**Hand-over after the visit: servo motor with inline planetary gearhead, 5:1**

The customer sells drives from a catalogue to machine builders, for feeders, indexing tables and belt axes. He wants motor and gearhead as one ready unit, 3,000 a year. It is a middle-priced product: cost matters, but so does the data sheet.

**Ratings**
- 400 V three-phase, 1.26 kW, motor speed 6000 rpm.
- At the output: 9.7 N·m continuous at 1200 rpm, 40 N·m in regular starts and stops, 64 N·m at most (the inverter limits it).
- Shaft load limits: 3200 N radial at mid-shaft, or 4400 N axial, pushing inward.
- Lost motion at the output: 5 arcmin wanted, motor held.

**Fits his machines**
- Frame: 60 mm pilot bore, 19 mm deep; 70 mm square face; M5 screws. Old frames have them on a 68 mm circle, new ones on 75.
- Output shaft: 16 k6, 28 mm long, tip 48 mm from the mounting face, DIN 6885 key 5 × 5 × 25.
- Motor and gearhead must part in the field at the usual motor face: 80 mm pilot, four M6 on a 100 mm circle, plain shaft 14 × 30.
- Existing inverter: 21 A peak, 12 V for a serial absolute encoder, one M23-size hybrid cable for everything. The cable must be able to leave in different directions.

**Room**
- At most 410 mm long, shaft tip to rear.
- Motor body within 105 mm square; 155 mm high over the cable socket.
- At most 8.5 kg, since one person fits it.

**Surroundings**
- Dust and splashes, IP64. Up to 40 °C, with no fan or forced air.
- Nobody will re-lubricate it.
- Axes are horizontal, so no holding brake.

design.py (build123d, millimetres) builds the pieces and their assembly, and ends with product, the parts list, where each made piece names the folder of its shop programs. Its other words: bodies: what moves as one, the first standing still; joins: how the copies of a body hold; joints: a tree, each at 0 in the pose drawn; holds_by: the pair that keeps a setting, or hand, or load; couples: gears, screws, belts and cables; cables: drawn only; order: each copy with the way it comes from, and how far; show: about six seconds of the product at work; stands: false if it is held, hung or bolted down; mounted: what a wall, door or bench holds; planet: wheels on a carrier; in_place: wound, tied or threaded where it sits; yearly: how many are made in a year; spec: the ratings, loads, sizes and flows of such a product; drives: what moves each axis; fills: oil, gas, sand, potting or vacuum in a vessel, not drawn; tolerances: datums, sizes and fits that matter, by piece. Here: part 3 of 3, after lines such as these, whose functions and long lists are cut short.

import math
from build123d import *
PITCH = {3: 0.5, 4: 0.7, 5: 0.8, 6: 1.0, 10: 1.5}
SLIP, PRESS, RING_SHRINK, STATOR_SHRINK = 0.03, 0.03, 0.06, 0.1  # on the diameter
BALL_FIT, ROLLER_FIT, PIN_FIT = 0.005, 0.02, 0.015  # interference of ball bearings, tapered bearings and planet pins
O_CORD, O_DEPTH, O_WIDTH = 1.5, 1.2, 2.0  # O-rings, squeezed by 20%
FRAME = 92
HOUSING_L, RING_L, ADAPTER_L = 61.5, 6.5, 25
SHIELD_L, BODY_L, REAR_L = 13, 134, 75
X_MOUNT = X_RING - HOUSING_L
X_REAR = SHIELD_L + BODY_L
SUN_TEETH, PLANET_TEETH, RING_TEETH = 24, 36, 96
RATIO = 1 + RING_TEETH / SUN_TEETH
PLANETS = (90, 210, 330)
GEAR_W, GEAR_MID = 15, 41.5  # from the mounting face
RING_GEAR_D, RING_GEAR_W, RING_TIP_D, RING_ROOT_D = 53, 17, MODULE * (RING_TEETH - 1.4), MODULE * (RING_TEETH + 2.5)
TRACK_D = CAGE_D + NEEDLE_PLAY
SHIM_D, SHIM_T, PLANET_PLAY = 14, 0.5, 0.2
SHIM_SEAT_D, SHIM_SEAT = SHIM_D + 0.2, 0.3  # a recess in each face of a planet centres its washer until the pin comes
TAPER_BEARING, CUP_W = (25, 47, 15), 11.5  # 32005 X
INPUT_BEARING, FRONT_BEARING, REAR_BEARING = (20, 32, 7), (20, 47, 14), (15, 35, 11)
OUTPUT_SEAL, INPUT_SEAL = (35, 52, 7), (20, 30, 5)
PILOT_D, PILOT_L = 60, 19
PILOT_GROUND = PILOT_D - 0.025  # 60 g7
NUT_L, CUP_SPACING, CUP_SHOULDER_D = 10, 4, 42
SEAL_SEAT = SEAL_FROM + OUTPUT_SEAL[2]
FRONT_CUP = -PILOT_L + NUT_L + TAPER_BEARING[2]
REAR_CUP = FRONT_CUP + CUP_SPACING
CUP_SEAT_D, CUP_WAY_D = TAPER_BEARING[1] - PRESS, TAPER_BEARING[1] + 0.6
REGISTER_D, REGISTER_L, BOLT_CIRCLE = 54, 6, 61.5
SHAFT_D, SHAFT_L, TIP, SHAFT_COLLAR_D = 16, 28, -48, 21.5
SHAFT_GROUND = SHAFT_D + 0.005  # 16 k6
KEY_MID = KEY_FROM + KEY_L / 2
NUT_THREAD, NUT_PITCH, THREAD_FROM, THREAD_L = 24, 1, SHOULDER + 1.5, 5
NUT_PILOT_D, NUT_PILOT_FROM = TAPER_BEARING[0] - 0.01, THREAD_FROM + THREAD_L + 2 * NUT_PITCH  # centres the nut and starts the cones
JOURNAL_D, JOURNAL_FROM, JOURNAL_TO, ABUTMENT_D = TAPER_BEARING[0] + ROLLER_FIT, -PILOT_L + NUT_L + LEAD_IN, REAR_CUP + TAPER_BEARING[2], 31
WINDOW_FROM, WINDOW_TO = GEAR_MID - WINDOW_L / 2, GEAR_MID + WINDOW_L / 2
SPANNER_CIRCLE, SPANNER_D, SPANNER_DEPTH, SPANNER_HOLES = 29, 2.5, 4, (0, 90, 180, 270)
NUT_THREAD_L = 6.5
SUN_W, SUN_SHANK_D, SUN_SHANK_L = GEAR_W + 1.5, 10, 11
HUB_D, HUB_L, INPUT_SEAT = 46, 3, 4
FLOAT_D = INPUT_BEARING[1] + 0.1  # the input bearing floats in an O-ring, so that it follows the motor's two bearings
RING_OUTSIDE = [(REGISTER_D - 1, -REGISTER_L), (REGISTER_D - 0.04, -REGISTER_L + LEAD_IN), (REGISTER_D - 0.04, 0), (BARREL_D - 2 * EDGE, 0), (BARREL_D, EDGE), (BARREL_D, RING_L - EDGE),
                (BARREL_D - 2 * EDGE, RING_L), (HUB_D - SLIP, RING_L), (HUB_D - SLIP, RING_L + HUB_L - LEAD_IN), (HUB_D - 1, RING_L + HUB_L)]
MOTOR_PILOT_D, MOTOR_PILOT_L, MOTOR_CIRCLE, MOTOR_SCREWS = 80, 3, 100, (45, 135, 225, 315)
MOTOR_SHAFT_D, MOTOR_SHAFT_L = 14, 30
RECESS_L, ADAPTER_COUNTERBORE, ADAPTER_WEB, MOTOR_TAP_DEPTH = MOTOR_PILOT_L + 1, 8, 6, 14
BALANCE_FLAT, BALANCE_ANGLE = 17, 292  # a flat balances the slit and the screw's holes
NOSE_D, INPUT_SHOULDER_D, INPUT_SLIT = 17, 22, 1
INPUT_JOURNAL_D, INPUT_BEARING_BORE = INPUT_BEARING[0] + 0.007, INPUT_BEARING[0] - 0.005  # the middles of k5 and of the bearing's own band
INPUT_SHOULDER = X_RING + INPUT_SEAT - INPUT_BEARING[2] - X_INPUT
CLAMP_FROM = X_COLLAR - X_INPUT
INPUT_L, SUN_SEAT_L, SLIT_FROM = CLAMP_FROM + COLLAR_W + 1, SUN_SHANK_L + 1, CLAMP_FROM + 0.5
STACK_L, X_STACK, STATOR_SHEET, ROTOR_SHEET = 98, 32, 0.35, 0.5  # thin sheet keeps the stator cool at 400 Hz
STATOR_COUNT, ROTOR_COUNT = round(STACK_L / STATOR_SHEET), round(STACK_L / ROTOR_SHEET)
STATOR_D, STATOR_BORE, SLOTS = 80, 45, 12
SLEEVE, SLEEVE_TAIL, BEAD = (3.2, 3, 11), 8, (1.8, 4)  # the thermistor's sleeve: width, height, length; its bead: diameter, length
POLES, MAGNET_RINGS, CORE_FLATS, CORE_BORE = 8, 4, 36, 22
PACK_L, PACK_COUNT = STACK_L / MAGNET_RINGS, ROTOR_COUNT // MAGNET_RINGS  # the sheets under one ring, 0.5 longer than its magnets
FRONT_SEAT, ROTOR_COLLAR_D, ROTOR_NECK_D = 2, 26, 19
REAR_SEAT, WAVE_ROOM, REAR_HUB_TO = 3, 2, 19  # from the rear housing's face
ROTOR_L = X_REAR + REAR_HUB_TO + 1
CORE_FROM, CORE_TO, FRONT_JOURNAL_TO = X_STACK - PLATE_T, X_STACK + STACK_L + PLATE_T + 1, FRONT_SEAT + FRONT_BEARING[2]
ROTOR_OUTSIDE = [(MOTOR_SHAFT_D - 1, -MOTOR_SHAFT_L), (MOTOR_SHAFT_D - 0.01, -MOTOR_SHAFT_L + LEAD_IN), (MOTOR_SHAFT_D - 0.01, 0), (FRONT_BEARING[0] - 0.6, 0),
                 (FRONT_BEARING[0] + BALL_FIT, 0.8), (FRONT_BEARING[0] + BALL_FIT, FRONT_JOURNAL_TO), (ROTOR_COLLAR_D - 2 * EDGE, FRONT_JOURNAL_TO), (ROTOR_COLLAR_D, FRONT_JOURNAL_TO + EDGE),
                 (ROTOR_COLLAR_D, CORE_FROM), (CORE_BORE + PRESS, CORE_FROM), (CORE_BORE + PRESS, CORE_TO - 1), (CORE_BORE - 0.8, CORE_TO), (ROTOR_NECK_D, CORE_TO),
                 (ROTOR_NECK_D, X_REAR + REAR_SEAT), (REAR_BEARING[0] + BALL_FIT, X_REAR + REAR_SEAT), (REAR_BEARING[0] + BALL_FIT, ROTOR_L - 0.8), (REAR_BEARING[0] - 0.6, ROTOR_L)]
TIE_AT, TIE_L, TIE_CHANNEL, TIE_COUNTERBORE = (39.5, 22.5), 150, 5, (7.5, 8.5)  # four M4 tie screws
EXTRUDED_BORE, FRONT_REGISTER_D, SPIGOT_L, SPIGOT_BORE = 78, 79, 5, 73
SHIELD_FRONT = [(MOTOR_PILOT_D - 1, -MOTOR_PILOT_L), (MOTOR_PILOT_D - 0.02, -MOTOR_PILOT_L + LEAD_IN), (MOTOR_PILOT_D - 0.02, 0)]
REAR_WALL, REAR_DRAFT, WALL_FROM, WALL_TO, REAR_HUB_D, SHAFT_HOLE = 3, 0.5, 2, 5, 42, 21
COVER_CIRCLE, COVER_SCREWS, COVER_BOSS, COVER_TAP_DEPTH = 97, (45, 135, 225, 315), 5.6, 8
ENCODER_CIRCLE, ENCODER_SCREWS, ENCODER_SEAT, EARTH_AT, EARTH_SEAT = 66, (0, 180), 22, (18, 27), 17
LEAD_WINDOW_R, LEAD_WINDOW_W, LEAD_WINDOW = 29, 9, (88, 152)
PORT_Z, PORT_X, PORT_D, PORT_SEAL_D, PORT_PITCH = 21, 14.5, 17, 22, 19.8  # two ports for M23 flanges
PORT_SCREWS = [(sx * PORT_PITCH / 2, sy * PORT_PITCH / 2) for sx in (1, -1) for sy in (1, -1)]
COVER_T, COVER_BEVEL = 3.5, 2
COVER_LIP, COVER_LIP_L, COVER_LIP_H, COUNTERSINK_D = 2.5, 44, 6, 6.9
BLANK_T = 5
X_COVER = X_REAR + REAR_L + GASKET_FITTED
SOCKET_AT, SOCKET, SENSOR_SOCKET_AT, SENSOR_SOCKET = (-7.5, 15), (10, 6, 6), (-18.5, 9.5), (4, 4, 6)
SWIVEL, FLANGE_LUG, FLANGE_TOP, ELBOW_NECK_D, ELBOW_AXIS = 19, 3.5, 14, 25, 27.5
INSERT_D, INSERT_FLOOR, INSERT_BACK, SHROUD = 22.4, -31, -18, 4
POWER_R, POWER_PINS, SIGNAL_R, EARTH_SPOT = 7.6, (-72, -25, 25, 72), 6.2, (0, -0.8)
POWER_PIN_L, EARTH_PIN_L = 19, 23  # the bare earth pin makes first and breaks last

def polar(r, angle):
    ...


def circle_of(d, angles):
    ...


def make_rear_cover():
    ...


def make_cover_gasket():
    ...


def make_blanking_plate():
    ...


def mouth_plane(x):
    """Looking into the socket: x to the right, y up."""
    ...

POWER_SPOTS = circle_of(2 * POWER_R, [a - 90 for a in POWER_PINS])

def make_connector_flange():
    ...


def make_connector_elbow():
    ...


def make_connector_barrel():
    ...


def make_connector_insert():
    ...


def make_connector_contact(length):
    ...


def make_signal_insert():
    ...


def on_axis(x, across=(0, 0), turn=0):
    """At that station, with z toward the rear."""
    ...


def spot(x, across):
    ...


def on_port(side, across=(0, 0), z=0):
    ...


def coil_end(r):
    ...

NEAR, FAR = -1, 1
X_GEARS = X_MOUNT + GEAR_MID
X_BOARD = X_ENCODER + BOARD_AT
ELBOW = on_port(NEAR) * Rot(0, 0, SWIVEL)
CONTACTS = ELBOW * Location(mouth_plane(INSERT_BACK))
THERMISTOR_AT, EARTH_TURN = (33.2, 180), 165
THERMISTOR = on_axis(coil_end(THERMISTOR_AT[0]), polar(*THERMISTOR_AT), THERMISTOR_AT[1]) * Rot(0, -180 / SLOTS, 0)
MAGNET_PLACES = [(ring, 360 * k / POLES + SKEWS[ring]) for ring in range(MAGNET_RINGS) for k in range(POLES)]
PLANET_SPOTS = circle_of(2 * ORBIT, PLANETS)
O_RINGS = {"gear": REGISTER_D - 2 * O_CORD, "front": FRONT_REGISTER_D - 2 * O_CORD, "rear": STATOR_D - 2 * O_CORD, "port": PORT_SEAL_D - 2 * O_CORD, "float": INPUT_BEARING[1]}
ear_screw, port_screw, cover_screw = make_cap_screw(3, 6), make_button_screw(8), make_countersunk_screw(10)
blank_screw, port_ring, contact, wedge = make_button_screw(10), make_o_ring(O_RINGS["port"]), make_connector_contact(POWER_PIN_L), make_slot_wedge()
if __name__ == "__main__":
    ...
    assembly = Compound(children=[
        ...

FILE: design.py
        on_axis(X_REAR + REAR_L) * make_cover_gasket(),  # Cover gasket-1
        on_axis(X_COVER) * make_rear_cover(),  # Rear cover-1
        *[on_axis(X_COVER + COVER_T - (COUNTERSINK_D - 6.72) / 2, p) * cover_screw for p in circle_of(COVER_CIRCLE, COVER_SCREWS)],  # Cover screw
        *[on_port(side, z=-O_DEPTH / 2) * port_ring for side in (NEAR, FAR)],  # Port O-ring
        on_port(FAR) * make_blanking_plate(),  # Blanking plate-1
        on_port(NEAR) * make_connector_flange(),  # Connector flange-1
        *[on_port(FAR, p, BLANK_T) * blank_screw for p in PORT_SCREWS],  # Blanking plate screw
        *[on_port(NEAR, p, FLANGE_LUG) * port_screw for p in PORT_SCREWS],  # Connector screw
        ELBOW * make_connector_elbow(),  # Connector elbow-1
        ELBOW * make_connector_barrel(),  # Connector barrel-1
        ELBOW * make_connector_insert(),  # Connector insert-1
        *[CONTACTS * Pos(*p) * contact for p in POWER_SPOTS],  # Connector contact
        CONTACTS * Pos(*EARTH_SPOT) * make_connector_contact(EARTH_PIN_L),  # Connector earth contact-1
        CONTACTS * Pos(0, SIGNAL_R) * make_signal_insert(),  # Connector signal insert-1
    ])


# ================================================================ product
def copies(name, count):
    return [f"{name}-{k + 1}" for k in range(count)]


def put(names, way, travel):
    return {"put": [names] if isinstance(names, str) else names, "from": list(way), "travel": travel}


def slid_in(name, *moves):
    return {"put": [name], "path": list(moves)}


def start(*names):
    return {"put": list(names)}


def made(folder, material, finish, **more):
    return {"folder": folder, "material": material, "finish": finish, **more}


def bought(name, finish, material, grams, **more):
    return {"bought": name, "finish": finish, "material": material, "grams": grams, **more}


def screw(name):
    return {"bought": name, "finish": "blackened steel"}


def fit(d, z, size, position=0.02):
    return {"at": [d / 2, 0, z], "size": size, "position": position, "ra": 0.8}


def drawing(face, round_face, *features):
    """Datum A is the face and B the round face, both as (diameter, z)."""
    return {"general": "ISO 2768-mK", "datums": [[d / 2, 0, z] for d, z in (face, round_face)], "features": list(features)}


def outward(angle):
    return (0, *polar(1, angle))


def around(angle):
    return list(outward(angle + 90))


def link(r, rise, first, last):
    """Winding wire in a class F glass sleeve, from one coil's end turns, over its neighbours, to another's."""
    over = [first + (last - first) * k / 4 for k in (1, 2, 3)]
    return {"d": LINK_D, "finish": "#e8d27a plastic", "through": [["frame", spot(coil_end(r) + height, polar(r, a)), around(a)]
                                                                  for a, height in [(first, LINK_D / 2)] + [(a, rise) for a in over] + [(last, LINK_D / 2)]]}


def in_elbow(x, across):
    """A point in the elbow's wiring room, seen from the mouth."""
    return list((ELBOW * Location(mouth_plane(x)) * Pos(*across)).position)


def up_the_port(across, contact, rise_to):
    """Up the port's bore and round the elbow to the back of a contact."""
    x, y = X_REAR + PORT_Z + across[0], -PORT_X + across[1]
    return [["frame", [x, y, FRAME - 3], list(UP)], ["frame", [x, y, FRAME + rise_to], list(UP)], ["elbow", in_elbow(INSERT_BACK, contact), TO_MOUTH]]


def u_turn(first, last):
    """A half circle behind the encoder's plug."""
    span = Vector(*last) - Vector(*first)
    crown = ["frame", spot(PLUG_BACK + span.length / 2, tuple(Vector(*first) + span / 2)), [0, *tuple(span.normalized())[:2]]]
    return [["frame", spot(PLUG_BACK, first), list(BACK)], crown, ["frame", spot(PLUG_BACK, last), list(FRONT)]]


def through_window(r, angle):
    return [["frame", spot(x, polar(r, angle)), list(BACK)] for x in (coil_end(r), X_REAR + WALL_TO + 1)]


FRONT, BACK, UP, DOWN, NEAR_SIDE = (-1, 0, 0), (1, 0, 0), (0, 0, 1), (0, 0, -1), (0, -1, 0)
TO_MOUTH = [*polar(-1, SWIVEL), 0]
STATOR_SHEETS, ROTOR_SHEETS = copies("Stator lamination", STATOR_COUNT), copies("Rotor lamination", ROTOR_COUNT)
COILS, LINERS, MAGNETS = copies("Stator coil", SLOTS), copies("Slot liner", SLOTS), copies("Rotor magnet", POLES * MAGNET_RINGS)
WEDGES = copies("Slot wedge", SLOTS)
PINS, CAGES, WASHERS, PLANET_GEARS = copies("Planet pin", 3), copies("Needle cage", 3), copies("Thrust washer", 6), copies("Planet gear", 3)
ELBOW_PARTS = ["Connector elbow-1", "Connector barrel-1", "Connector insert-1", "Connector signal insert-1", "Connector earth contact-1"] + copies("Connector contact", 4)
ENCODER = "optical absolute encoder 25 bit, 56 mm, taper shaft, 12 V 0.1 A"
CONNECTOR = "M23 hybrid angled socket, swivelling on a friction seat, 630 V 30 A"
OPEN_BEARING = "deep groove ball bearing 61804 C3, open, 20x32x7"
FIXED_BEARING = "deep groove ball bearing 6204-2RS C3, polyurea grease, 20x47x14"
FLOATING_BEARING = "deep groove ball bearing 6202-2RS C3, polyurea grease, 15x35x11"
SENSOR = "winding thermistor Pt1000 in a double polyimide sleeve, with double-insulated lead, reinforced insulation, 4 kV"
LINK_D, LINK_TRACKS, STAR_TRACK = 1.8, ((25, 2.4), (26.9, 2.4), (31.1, 4.2)), (33.6, 1.1)  # radius, and height over the end turns
LEAD_COILS = (90, 120, 150)
SIGNAL_WAY, SENSOR_WAY = (-PORT_X - 1, 33), polar(30.5, 156)
PLUG_BACK = X_BOARD + 2.6 + SOCKET[2] + 5

product = {
    "name": "Servo motor with planetary gearhead",
    "yearly": 3000,
    "pieces": {
        # All 42CrMo4 is quenched and tempered to 900 N/mm2 before it is cut.
        "Gear housing": made("gear_housing", "alloy steel 42CrMo4", "#5a5b5f phosphated steel"),
        "Carrier shaft": made("carrier_shaft", "alloy steel 42CrMo4", "steel",
                              threads=[{"male": True, "d": NUT_THREAD, "pitch": NUT_PITCH, "from": [0, 0, THREAD_FROM], "to": [0, 0, THREAD_FROM + THREAD_L]}]),
        "Bearing nut": made("bearing_nut", "steel C45", "steel", threads=[{"male": False, "d": NUT_THREAD, "pitch": NUT_PITCH, "from": [0, 0, 0], "to": [0, 0, NUT_THREAD_L]}]),
        "Preload spacer": made("preload_spacer", "steel C45", "steel"),
        # The ring is broached as tempered and then plasma nitrided; it meets no quench, so it stays round.
        "Ring gear": made("ring_gear", "alloy steel 42CrMo4", "steel"),
        # Each planet's bore is ground true to its teeth, and the planets are matched in threes by their size over pins.
        "Planet gear": made("planet_gear", "case-hardening steel 16MnCr5", "steel"),
        "Sun gear": made("sun_gear", "case-hardening steel 16MnCr5", "steel"),
        "Input shaft": made("input_shaft", "alloy steel 42CrMo4", "steel"),
        "Clamp collar": made("clamp_collar", "alloy steel 42CrMo4", "blackened steel"),
        "Input ring": made("input_ring", "aluminium 6061-T6", "aluminium"),
        "Adapter": made("adapter", "aluminium 6061-T6", "aluminium"),
        "Front shield": made("front_shield", "aluminium A380", "black paint"),
        "Stator housing": made("stator_housing", "aluminium 6063-T6", "black paint"),
        "Rear housing": made("rear_housing", "aluminium A380", "black paint"),
        "Rear cover": made("rear_cover", "aluminium A380", "black paint"),
        "Cover gasket": made("cover_gasket", "rubber FKM", "black rubber"),
        "Blanking plate": made("blanking_plate", "aluminium 5052-H32", "black paint"),
        "Stator lamination": made("stator_lamination", "electrical steel M270-35A", "steel"),
        "Rotor lamination": made("rotor_lamination", "electrical steel M400-50A", "steel"),
        "End insulator": made("end_insulator", "PPS-GF40", "#d9d2b8 plastic"),
        "Slot liner": made("slot_liner", "PPSU", "#efe9d2 plastic", flexible=True),
        "Slot wedge": made("slot_wedge", "PPSU", "#efe9d2 plastic", flexible=True),
        "Rotor shaft": made("rotor_shaft", "steel C45", "steel"),
        "Balancing plate": made("balancing_plate", "brass C360", "brass"),  # each rotor gets its own balancing holes, which are left out
        "Stator coil": bought("enamelled copper magnet wire 1.0 mm, grade 2, class 200, coil of 24 turns, 4.9 A", "copper", "copper", 40),  # bought as wire and wound on its tooth, in layers of 9, 8, 5 and 2
        "Rotor magnet": bought("NdFeB loaf magnet N38SH 24 x 12.5 x 3.7", "nickel", "neodymium", 7.6),
        "Rotor bandage": bought("glass tape with epoxy resin 0.3 mm", "#cdbf86 plastic", "glass fibre", 7.5),
        "Thermistor": bought(SENSOR, "blue plastic", "ceramic", 0.04), "Thermistor sleeve": bought(SENSOR, "#c8862a plastic", "polyimide", 0.2),
        "Output bearing cup": bought("tapered roller bearing 32005 X cup", "steel", "bearing steel", 37),
        "Output bearing cone": bought("tapered roller bearing 32005 X cone with rollers", "steel", "bearing steel", 75),
        "Needle cage": bought("needle roller cage K8x11x13", "steel", "bearing steel", 3),
        "Planet pin": bought("bearing roller 8 h5 x 26, 100Cr6, 60 HRC, ground", "steel", "bearing steel", 10),
        "Thrust washer": bought("hardened shim washer DIN 988 8x14x0.5", "steel", "spring steel", 0.4),
        # The input bearing is open, so the gear oil runs through it to the lip behind; the motor's two are sealed and greased for life.
        "Input bearing inner ring": bought(OPEN_BEARING, "steel", "bearing steel", 9), "Input bearing outer ring": bought(OPEN_BEARING, "steel", "bearing steel", 8),
        "Front bearing inner ring": bought(FIXED_BEARING, "steel", "bearing steel", 30), "Front bearing outer ring": bought(FIXED_BEARING, "steel", "bearing steel", 76),
        "Rear bearing inner ring": bought(FLOATING_BEARING, "steel", "bearing steel", 13), "Rear bearing outer ring": bought(FLOATING_BEARING, "steel", "bearing steel", 32),
        "Input circlip": bought("inverted circlip JV 32x1.2, for a DIN 472 groove", "blackened steel", "spring steel", 2, flexible=True),
        "Front circlip": bought("circlip DIN 472 47x1.75", "blackened steel", "spring steel", 6, flexible=True),
        "Wave spring": bought("wave spring washer 28 x 34.6 x 0.4, free height 3.8, 89 N at 2", "blackened steel", "spring steel", 1, flexible=True),
        "Key": bought("parallel key DIN 6885 A 5x5x25", "steel", "steel C45", 4.7),
        "Output shaft seal": bought("radial shaft seal DIN 3760 35x52x7 FKM", "black rubber", "rubber FKM", 14),
        "Input shaft seal": bought("radial shaft seal DIN 3760 20x30x5 FKM", "brown rubber", "rubber FKM", 4),
        **{name: {"bought": f"ORING {O_RINGS[key]:g}x{O_CORD}", "material": "rubber FKM"}
           for name, key in (("Gear housing O-ring", "gear"), ("Front O-ring", "front"), ("Rear O-ring", "rear"), ("Port O-ring", "port"), ("Input bearing O-ring", "float"))},
        # ISO 4762 screws are 12.9. Clamp screw and plug have a nylon patch, the earth screw a washer, the others thread locker, which no join names
        # Tightening torques: motor screws 7 N m, encoder centre screw 5, adapter screws 3, tie screws and earth screw 2, cover screws 0.7, the other M3 screws 1.
        "Input ring screw": screw("ISO4762 M3x10"), "Adapter screw": screw("ISO4762 M4x20"), "Clamp screw": screw("ISO4762 M5x16"),
        "Motor screw": screw("ISO4762 M6x25"), "Access plug": screw("ISO4026 M10x8"),
        "Encoder centre screw": screw("ISO4762 M5x50"), "Encoder screw": screw("ISO4762 M3x6"), "Earth screw": {"bought": "ISO4762 M4x8"},
        "Cover screw": screw("ISO10642 M3x10"), "Connector screw": screw("ISO7380 M3x8"), "Blanking plate screw": screw("ISO7380 M3x10"),
        "Tie screw": bought(f"long socket cap screw DIN 912 M4x{TIE_L}, 10.9, thread 20 long", "blackened steel", "steel", 16,
                            threads=[{"male": True, "d": 4, "pitch": PITCH[4], "from": [0, 0, 20 - TIE_L], "to": [0, 0, -TIE_L]}]),
        "Earth lug": bought("crimp ring terminal M4, 1.5 mm2", "tin", "copper", 1),
        "Earth washer": bought("serrated lock washer DIN 6798 A 4.3", "zinc steel", "spring steel", 0.15),  # drawn pressed flat and without its teeth
        "Lead grommet": bought("PTFE grommet edging for a 3 mm wall, 92 long", "white plastic", "PTFE", 0.7, flexible=True),
        "Stator pin": {"bought": "ISO2338 4x6"},
        "Collar pin": bought("slotted spring pin ISO 8752 2x10", "blackened steel", "spring steel", 0.15),
        "Encoder body": bought(ENCODER, "aluminium", "aluminium", 125), "Encoder shaft": bought(ENCODER, "steel", "steel", 38),
        "Encoder board": bought(ENCODER, "green plastic", "FR4", 9), "Encoder cap": bought(ENCODER, "aluminium", "aluminium", 16),
        "Encoder plug": bought("keyed board plug, 6 poles", "white plastic", "PA6", 1), "Thermistor plug": bought("keyed board plug, 2 poles", "white plastic", "PA6", 0.2),
        "Connector flange": bought(CONNECTOR, "black paint", "zinc", 32), "Connector elbow": bought(CONNECTOR, "#2c2c2f paint", "zinc", 80),
        "Connector barrel": bought(CONNECTOR, "nickel", "zinc", 15), "Connector insert": bought(CONNECTOR, "#7d2f2b plastic", "PA6-GF30 V0", 8),
        "Connector contact": bought(CONNECTOR, "gold", "brass", 0.5), "Connector earth contact": bought(CONNECTOR, "gold", "brass", 0.6),
        "Connector signal insert": bought(CONNECTOR, "nickel", "brass", 4),
        "Rating label": bought("self-adhesive polyester label 102 x 27.5", "#dcdcd2 plastic", "PET", 0.6),
        "Gearhead label": bought("self-adhesive polyester label 56 x 16", "#e6e6e2 plastic", "PET", 0.15),
    },
    "bodies": {
        "frame": [],
        # Needle cages, thrust washers, rollers and balls run at speeds of their own, and are listed with a ring or pin that they touch
        "output": ["Carrier shaft-1", "Key-1", "Bearing nut-1", "Preload spacer-1"] + copies("Output bearing cone", 2) + PINS + CAGES + WASHERS,
        **{f"planet {k + 1}": [name] for k, name in enumerate(PLANET_GEARS)},
        "rotor": ["Rotor shaft-1", "Rotor bandage-1", "Front bearing inner ring-1", "Rear bearing inner ring-1", "Encoder shaft-1", "Encoder centre screw-1", "Input shaft-1",
                  "Sun gear-1", "Input bearing inner ring-1", "Clamp collar-1", "Clamp screw-1", "Collar pin-1"] + copies("Balancing plate", 2) + ROTOR_SHEETS + MAGNETS,
        "elbow": ELBOW_PARTS,
    },

    "joins": [
        *[[name, "Gear housing-1", "press"] for name in copies("Output bearing cup", 2) + ["Ring gear-1", "Output shaft seal-1"]],  # the ring gear is shrunk in with retaining compound
        *[[name, "Carrier shaft-1", "press"] for name in copies("Output bearing cone", 2) + PINS + ["Key-1"]],  # the carrier is warmed for the pins
        ["Bearing nut-1", "Carrier shaft-1", "glue"],  # 30 N m against the spacer; thread locker seals the thread
        ["Sun gear-1", "Input shaft-1", "press"],  # with retaining compound, which also seals the bore against the oil
        ["Input bearing inner ring-1", "Input shaft-1", "press"], ["Input shaft seal-1", "Input ring-1", "press"], ["Collar pin-1", "Clamp collar-1", "press"],
        ["Clamp collar-1", "Input shaft-1", "clamp"], ["Input shaft-1", "Rotor shaft-1", "clamp"],  # 9.5 N m on the screw, once the motor's flange is tight
        *[[name, "Rotor shaft-1", "press"] for name in ["Front bearing inner ring-1", "Rear bearing inner ring-1"] + copies("Balancing plate", 2) + ROTOR_SHEETS],
        *[[a, b, "weld"] for a, b in zip(ROTOR_SHEETS, ROTOR_SHEETS[1:])],  # laser seams down the pips, on the stacking mandrels; the core is shrunk on as one
        # Each magnet is bonded to all the sheets under it; the middle one is named
        *[[name, ROTOR_SHEETS[ring * PACK_COUNT + PACK_COUNT // 2], "glue"] for name, (ring, _) in zip(MAGNETS, MAGNET_PLACES)],
        *[["Rotor bandage-1", name, "glue"] for name in MAGNETS],
        *[[a, b, "weld"] for a, b in zip(STATOR_SHEETS, STATOR_SHEETS[1:])],  # laser seams down the notches
        *[[name, "Stator housing-1", "press"] for name in STATOR_SHEETS],  # shrunk in with retaining compound, and pinned against turning
        ["Stator pin-1", "Stator housing-1", "press"],  # with retaining compound, which seals its hole
        # Solvent-free epoxy, drawn in under vacuum, bonds all of the winding and fills the laps of lip and wedge; one pair each is named
        *[[a, b, "glue"] for a, b in zip(COILS + LINERS, LINERS + WEDGES)],
        ["Thermistor sleeve-1", COILS[THERMISTOR_AT[1] * SLOTS // 360], "glue"],
        *[[name, "Encoder board-1", "press"] for name in ("Encoder plug-1", "Thermistor plug-1")],  # held by their contacts and a latch
        ["Rating label-1", "Stator housing-1", "glue"], ["Gearhead label-1", "Gear housing-1", "glue"],
    ],
    "joints": [
        {"name": "output", "type": "hinge", "on": "frame", "moves": "output", "at": spot(X_MOUNT + FRONT_CUP, (0, 0)), "axis": list(BACK)},
        *[{"name": f"planet {k + 1}", "type": "hinge", "on": "output", "moves": f"planet {k + 1}", "at": spot(X_GEARS, p), "axis": list(BACK)} for k, p in enumerate(PLANET_SPOTS)],
        {"name": "rotor", "type": "hinge", "on": "frame", "moves": "rotor", "at": spot(X_STACK, (0, 0)), "axis": list(BACK)},
        {"name": "connector swivel", "type": "hinge", "on": "frame", "moves": "elbow", "at": list(on_port(NEAR, z=FLANGE_TOP).position), "axis": list(UP),
         "range": [-150 - SWIVEL, 150 - SWIVEL], "holds_by": ["Connector flange-1", "Connector elbow-1"]},
    ],
    "couples": [
        *[{"follows": f"planet {k + 1}", "drive": "output", "ratio": -RING_TEETH / PLANET_TEETH, "between": [name, "Ring gear-1"], "planet": True} for k, name in enumerate(PLANET_GEARS)],
        {"follows": "rotor", "drive": "output", "ratio": RATIO, "between": ["Sun gear-1", "Planet gear-1"], "planet": True},
    ],
    # 2 N m x 5 x 0.97 at 1200 rpm; the inverter caps the peak at the gearhead's 64 N m
    # All coils and all magnets drive; one of each is named
    "drives": [{"joint": "output", "by": [COILS[0], MAGNETS[0]], "rated": 9.7, "peak": 64, "speed": 7200, "brake": False}],
    # Supply: the inverter in the cabinet gives 3 x 400 V, 2.7 A rated, 4.9 A at stall and 21 A peak, and 12 V 0.1 A for the encoder, on one hybrid cable.
    # Motor: inverter bridge, socket, three sleeved 1.5 mm2 leads, four coils in series to a phase, sleeved links, star point. The fourth shrouded pole is spare.
    # Earth: the socket's bare centre pin, green-yellow lead, lug on the rear housing. The leads' crimped contacts snap into the insert through the elbow's lid.
    # Encoder: the inverter's serial input, socket, one screened cable of three pairs, plug on the encoder's board. Thermistor: a double-insulated twin lead, with a plug of its own there.
    # The other housings are earthed through their unpainted seats and screws. Fuses and overload protection are the inverter's.
    # There is no brake and no fan; the stop button acts on the inverter's safe torque off.
    # The leads are laced to the end turns before impregnation, and have slack for the swivel; lacing and slack are left out
    "cables": [
        *[{"d": 2.2, "finish": colour, "through": through_window(LEAD_WINDOW_R, a) + up_the_port(across, contact, rise)}
          for colour, a, across, contact, rise in zip(("blue plastic", "brown plastic", "black plastic"), LEAD_COILS, ((-1, 4), (-1, 1), (-0.5, -3)), POWER_SPOTS, (13, 11, 11))],
        {"d": 2.2, "finish": "#9ab51e plastic", "through": [["frame", spot(X_REAR + EARTH_SEAT + 2, [a + b for a, b in zip(EARTH_AT, polar(12, EARTH_TURN))]), list(outward(EARTH_TURN))]]
         + up_the_port((2.5, 3), EARTH_SPOT, 16)},
        {"d": 3, "finish": "grey plastic", "through": u_turn((SOCKET_AT[0] + 2, SOCKET_AT[1] - 1), SIGNAL_WAY)
         + [["frame", spot(X_REAR + PORT_Z + 15, SIGNAL_WAY), list(FRONT)]] + up_the_port((5, -1), (0, SIGNAL_R), 19)},
        {"d": 1.6, "finish": "white plastic", "through": [["frame", list((THERMISTOR * Pos(0, -y, SLEEVE[1] / 2)).position), around(THERMISTOR_AT[1] + 180)] for y in (BEAD[1] / 2, SLEEVE_TAIL)]
         + [["frame", spot(X_REAR + WALL_FROM, SENSOR_WAY), list(BACK)]] + u_turn(SENSOR_WAY, SENSOR_SOCKET_AT)},
        *[link(*track, a + 90 * k, a + 90 * (k + 1)) for track, a in zip(LINK_TRACKS, LEAD_COILS) for k in range(3)],
        *[link(*STAR_TRACK, a + 270, a + 300) for a in LEAD_COILS[:2]],  # star point
    ],
    "order": [
        {"group": "stator", "steps": [
            start(STATOR_SHEETS[0]), *[put(name, BACK, 3) for name in STATOR_SHEETS[1:]],
            put("End insulator-1", FRONT, 10), put("End insulator-2", BACK, 10), put(LINERS, BACK, STACK_L + 15),
            {"put": COILS, "in_place": "wound"}, put(WEDGES, BACK, STACK_L + 25), put(["Thermistor-1", "Thermistor sleeve-1"], BACK, 8)]},
        {"group": "body", "steps": [start("Stator housing-1"), put("Stator pin-1", DOWN, 10), put("@stator", BACK, BODY_L)]},
        {"group": "core", "steps": [start(ROTOR_SHEETS[0]), *[put(name, BACK, 3) for name in ROTOR_SHEETS[1:]]]},
        {"group": "rotor", "steps": [
            start("Rotor shaft-1"), put("Balancing plate-1", BACK, ROTOR_L - CORE_FROM + 2),
            put("@core", BACK, ROTOR_L - X_STACK + 2), put("Balancing plate-2", BACK, 42),
            *[put(name, outward(a), 8) for name, (_, a) in zip(MAGNETS, MAGNET_PLACES)], {"put": ["Rotor bandage-1"], "in_place": "wound"},
            put(["Rear bearing inner ring-1", "Rear bearing outer ring-1"], BACK, 20)]},
        {"group": "rear end", "steps": [start("Rear housing-1"), put("Lead grommet-1", FRONT, 14), put("Wave spring-1", FRONT, 25), put("Rear O-ring-1", FRONT, 8)]},
        {"group": "input shaft", "steps": [start("Input shaft-1"), put("Sun gear-1", FRONT, 14)]},
        {"group": "input", "steps": [  # the circlip goes in before the shaft; a sleeve through the seal's seat backs the inner ring while the shaft is pressed in
            start("Input ring-1"), put("Input bearing O-ring-1", FRONT, 10), put(["Input bearing inner ring-1", "Input bearing outer ring-1"], FRONT, 12), put("Input circlip-1", FRONT, 5),
            put("@input shaft", FRONT, 32), put("Input shaft seal-1", BACK, 20), put("Gear housing O-ring-1", FRONT, 28)]},
        {"group": "earth screw", "steps": [start("Earth screw-1"), put("Earth washer-1", FRONT, 10)]},  # the washer is captive
        {"group": "collar", "steps": [start("Clamp collar-1"), put("Clamp screw-1", NEAR_SIDE, 32)]},
        *[{"group": f"planet {k + 1}", "steps": [start(name), put(CAGES[k], BACK, 16), put(WASHERS[2 * k], FRONT, 4), put(WASHERS[2 * k + 1], BACK, 4)]} for k, name in enumerate(PLANET_GEARS)],
        {"group": "carrier", "steps": [start("Carrier shaft-1"), *[put(f"@planet {k + 1}", outward(a), 22) for k, a in enumerate(PLANETS)], put(PINS, BACK, 30),
                                       put("Output bearing cone-2", FRONT, 80), put("Preload spacer-1", FRONT, 62)]},
        {"group": "gearhead", "steps": [  # the oil goes in before the input ring
            start("Gear housing-1"), put("Output bearing cup-1", FRONT, 28), put("Output bearing cup-2", BACK, 54), put("Ring gear-1", BACK, 32), put("@carrier", BACK, 115),
            put("Output bearing cone-1", FRONT, 56), put("Bearing nut-1", FRONT, 42), put("Output shaft seal-1", FRONT, 40), put("@input", BACK, 32),
            put(copies("Input ring screw", 4), BACK, 16), put("@collar", BACK, 15), put("Collar pin-1", outward(BALANCE_ANGLE), 30),
            put("Adapter-1", BACK, 20), put(copies("Adapter screw", 4), BACK, 42)]},
        start("Front shield-1"), put(["Front bearing inner ring-1", "Front bearing outer ring-1"], BACK, 22), put("Front circlip-1", BACK, 8), put("Front O-ring-1", BACK, 10),
        put("@rotor", BACK, 55), put("@body", BACK, 160), put("@rear end", BACK, 30), put(copies("Tie screw", 4), FRONT, 160),
        put("Earth lug-1", BACK, 62), put("@earth screw", BACK, 70),
        put(["Encoder body-1", "Encoder shaft-1", "Encoder board-1", "Encoder cap-1"], BACK, 75), put("Encoder centre screw-1", BACK, 85), put(copies("Encoder screw", 2), BACK, 62),
        put(copies("Port O-ring", 2), UP, 6), put("Blanking plate-1", UP, 8), put(copies("Blanking plate screw", 4), UP, 14),
        # The elbow is swivelled to bare each of its screws; here they slide in under it
        put(["Connector flange-1"] + ELBOW_PARTS, UP, 20), *[slid_in(name, [0, 0, 8.1], [2.5 * x, 2.5 * y, 0], [0, 0, 45]) for name, (x, y) in zip(copies("Connector screw", 4), PORT_SCREWS)],
        put(["Encoder plug-1", "Thermistor plug-1"], BACK, 30),
        put("Cover gasket-1", BACK, 5), put("Rear cover-1", BACK, 10), put(copies("Cover screw", 4), BACK, 14),
        # A straight ball-end driver reaches each motor screw along its recess, tilted 4 degrees past the rear housing.
        put("@gearhead", FRONT, 35), *[slid_in(name, [27, 0, 0], [0, *polar(25, a)]) for name, a in zip(copies("Motor screw", 4), MOTOR_SCREWS)],
        put("Access plug-1", NEAR_SIDE, 12), put("Key-1", UP, 8),
        put("Rating label-1", NEAR_SIDE, 5), put("Gearhead label-1", NEAR_SIDE, 30),
    ],
    "show": [{"move": {"output": 90}, "seconds": 1}, {"move": {"output": 180}, "seconds": 1}, {"move": {"output": 900}, "seconds": 2.5}, {"move": {"output": 720}, "seconds": 1.5}],
    "fills": [{"in": "Gear housing-1", "of": "synthetic gear oil CLP HC 150", "litres": 0.015}],  # for life
    "stands": False,
    "mounted": ["Gear housing-1"],
    # Bands lie on the sizes as drawn. From the motor's front bearing to the input bearing's seat they add up, by squares, to 0.03 off centre; that bearing floats by 0.05.
    "tolerances": {
        "Gear housing": drawing((64, 0), (PILOT_D, -PILOT_L / 2), fit(PILOT_GROUND, -PILOT_L / 2, "js7"), fit(OUTPUT_SEAL[1], SEAL_SEAT - 3, "H8", 0.05), fit(CUP_SEAT_D, FRONT_CUP - 5, "H6"),
                                fit(CUP_SEAT_D, REAR_CUP + 5, "H6"), fit(RING_GEAR_D, GEAR_MID, "H6"), fit(REGISTER_D, HOUSING_L - 4, "H6")),
        "Carrier shaft": drawing((ABUTMENT_D - 2, JOURNAL_TO), (JOURNAL_D, REAR_CUP), fit(SHAFT_GROUND, KEY_MID, "js6"), fit(NUT_PILOT_D, JOURNAL_FROM - 1, "h6", 0.01), fit(JOURNAL_D, REAR_CUP, "h6", 0.01),
                                 *[{"at": [x, y, z], "size": "js5", "position": 0.01, "ra": 0.8} for x, y in PLANET_SPOTS for z in (WINDOW_FROM - 2, WINDOW_TO + 2)]),
        "Bearing nut": drawing((SPANNER_CIRCLE, NUT_L), (TAPER_BEARING[0], NUT_L - 1.5), fit(TAPER_BEARING[0], NUT_L - 1.5, "H6"), fit(OUTPUT_SEAL[0], NUT_L / 2, "h8")),
        "Planet gear": drawing((SHIM_D - 1, SHIM_SEAT), (TRACK_D, GEAR_W / 2), {"at": [0, 0, GEAR_W / 2], "d": TRACK_D, "size": [-0.002, 0.009], "ra": 0.2}),
        "Input shaft": drawing((INPUT_SHOULDER_D - 1, INPUT_SHOULDER), (INPUT_JOURNAL_D, INPUT_SHOULDER + 5), fit(INPUT_JOURNAL_D, INPUT_SHOULDER + 5, "js5", 0.01),
                               fit(SUN_SHANK_D, SUN_SEAT_L / 2, "H6", 0.01), fit(MOTOR_SHAFT_D, CLAMP_FROM - 3, "H6", 0.01)),
        "Input ring": drawing((REGISTER_D + 3, 0), (REGISTER_D, -1), fit(RING_OUTSIDE[1][0], -1, "js6"), fit(FLOAT_D, INPUT_SEAT - 1, "H7"), fit(INPUT_SEAL[1], RING_L, "H8"),
                              fit(HUB_D - SLIP, RING_L + 1, [0, 0.02])),
        "Adapter": drawing((MOTOR_PILOT_D + 6, 0), (MOTOR_PILOT_D, -RECESS_L / 2), fit(MOTOR_PILOT_D, -RECESS_L / 2, "H6"), fit(HUB_D, -ADAPTER_L + 2, "H6", 0.025)),
        "Front shield": drawing((86, SHIELD_L), (FRONT_REGISTER_D, SHIELD_L + 0.7), fit(FRONT_REGISTER_D - SLIP, SHIELD_L + 0.7, "js6"), fit(FRONT_BEARING[1], FRONT_SEAT + 5, "H7"),
                                fit(SHIELD_FRONT[1][0], -1, "js6")),
        "Stator housing": drawing((86, BODY_L), (STATOR_D, BODY_L / 2), fit(STATOR_D, BODY_L / 2, [-0.025, 0], 0.03), fit(FRONT_REGISTER_D, SPIGOT_L, "H6", 0.035)),
        # Both laminations are used as punched. The stator sits 0.06 to 0.185 tight: the least grips to 88 C without its compound and pin, the most puts 190 N/mm2 on the housing's corners.
        "Stator lamination": {"features": [{"at": [*polar((STATOR_D + STATOR_SHRINK) / 2, 180 / SLOTS), STATOR_SHEET / 2], "size": [-0.04, 0.06]}]},
        "Rotor lamination": {"features": [{"at": [0, 0, ROTOR_SHEET / 2], "d": CORE_BORE, "size": [-0.05, 0.01]}]},
        "Rear housing": drawing((86, 0), (STATOR_D, -0.7), fit(STATOR_D - SLIP, -0.7, "h6"), fit(REAR_BEARING[1], REAR_SEAT + 5, "H7")),
        "Rotor shaft": drawing((ROTOR_COLLAR_D - 3, FRONT_JOURNAL_TO), (FRONT_BEARING[0], FRONT_SEAT + 5), fit(ROTOR_OUTSIDE[1][0], -MOTOR_SHAFT_L / 2, "js6", 0.012),
                               fit(FRONT_BEARING[0] + BALL_FIT, FRONT_SEAT + 5, "js5", 0.01), fit(CORE_BORE + PRESS, X_STACK + STACK_L / 2, "js6"),
                               fit(REAR_BEARING[0] + BALL_FIT, X_REAR + REAR_SEAT + 5, "js5")),
    },
    "spec": {
        "grams": 5600 + 1900,  # motor and gearhead
        "size": [367, FRAME, None], "volts": 400, "watts": 1260, "ip": 64, "rpm": 6000,
        "loads": [{"on": "Carrier shaft-1", "newtons": 3200, "way": list(DOWN), "at": spot(X_MOUNT + TIP + SHAFT_L / 2, (0, 0))},
                  {"on": "Carrier shaft-1", "newtons": 4400, "way": list(BACK), "at": spot(X_MOUNT + TIP, (0, 0))}, {"joint": "output", "newton_metres": 40}],
    },
}
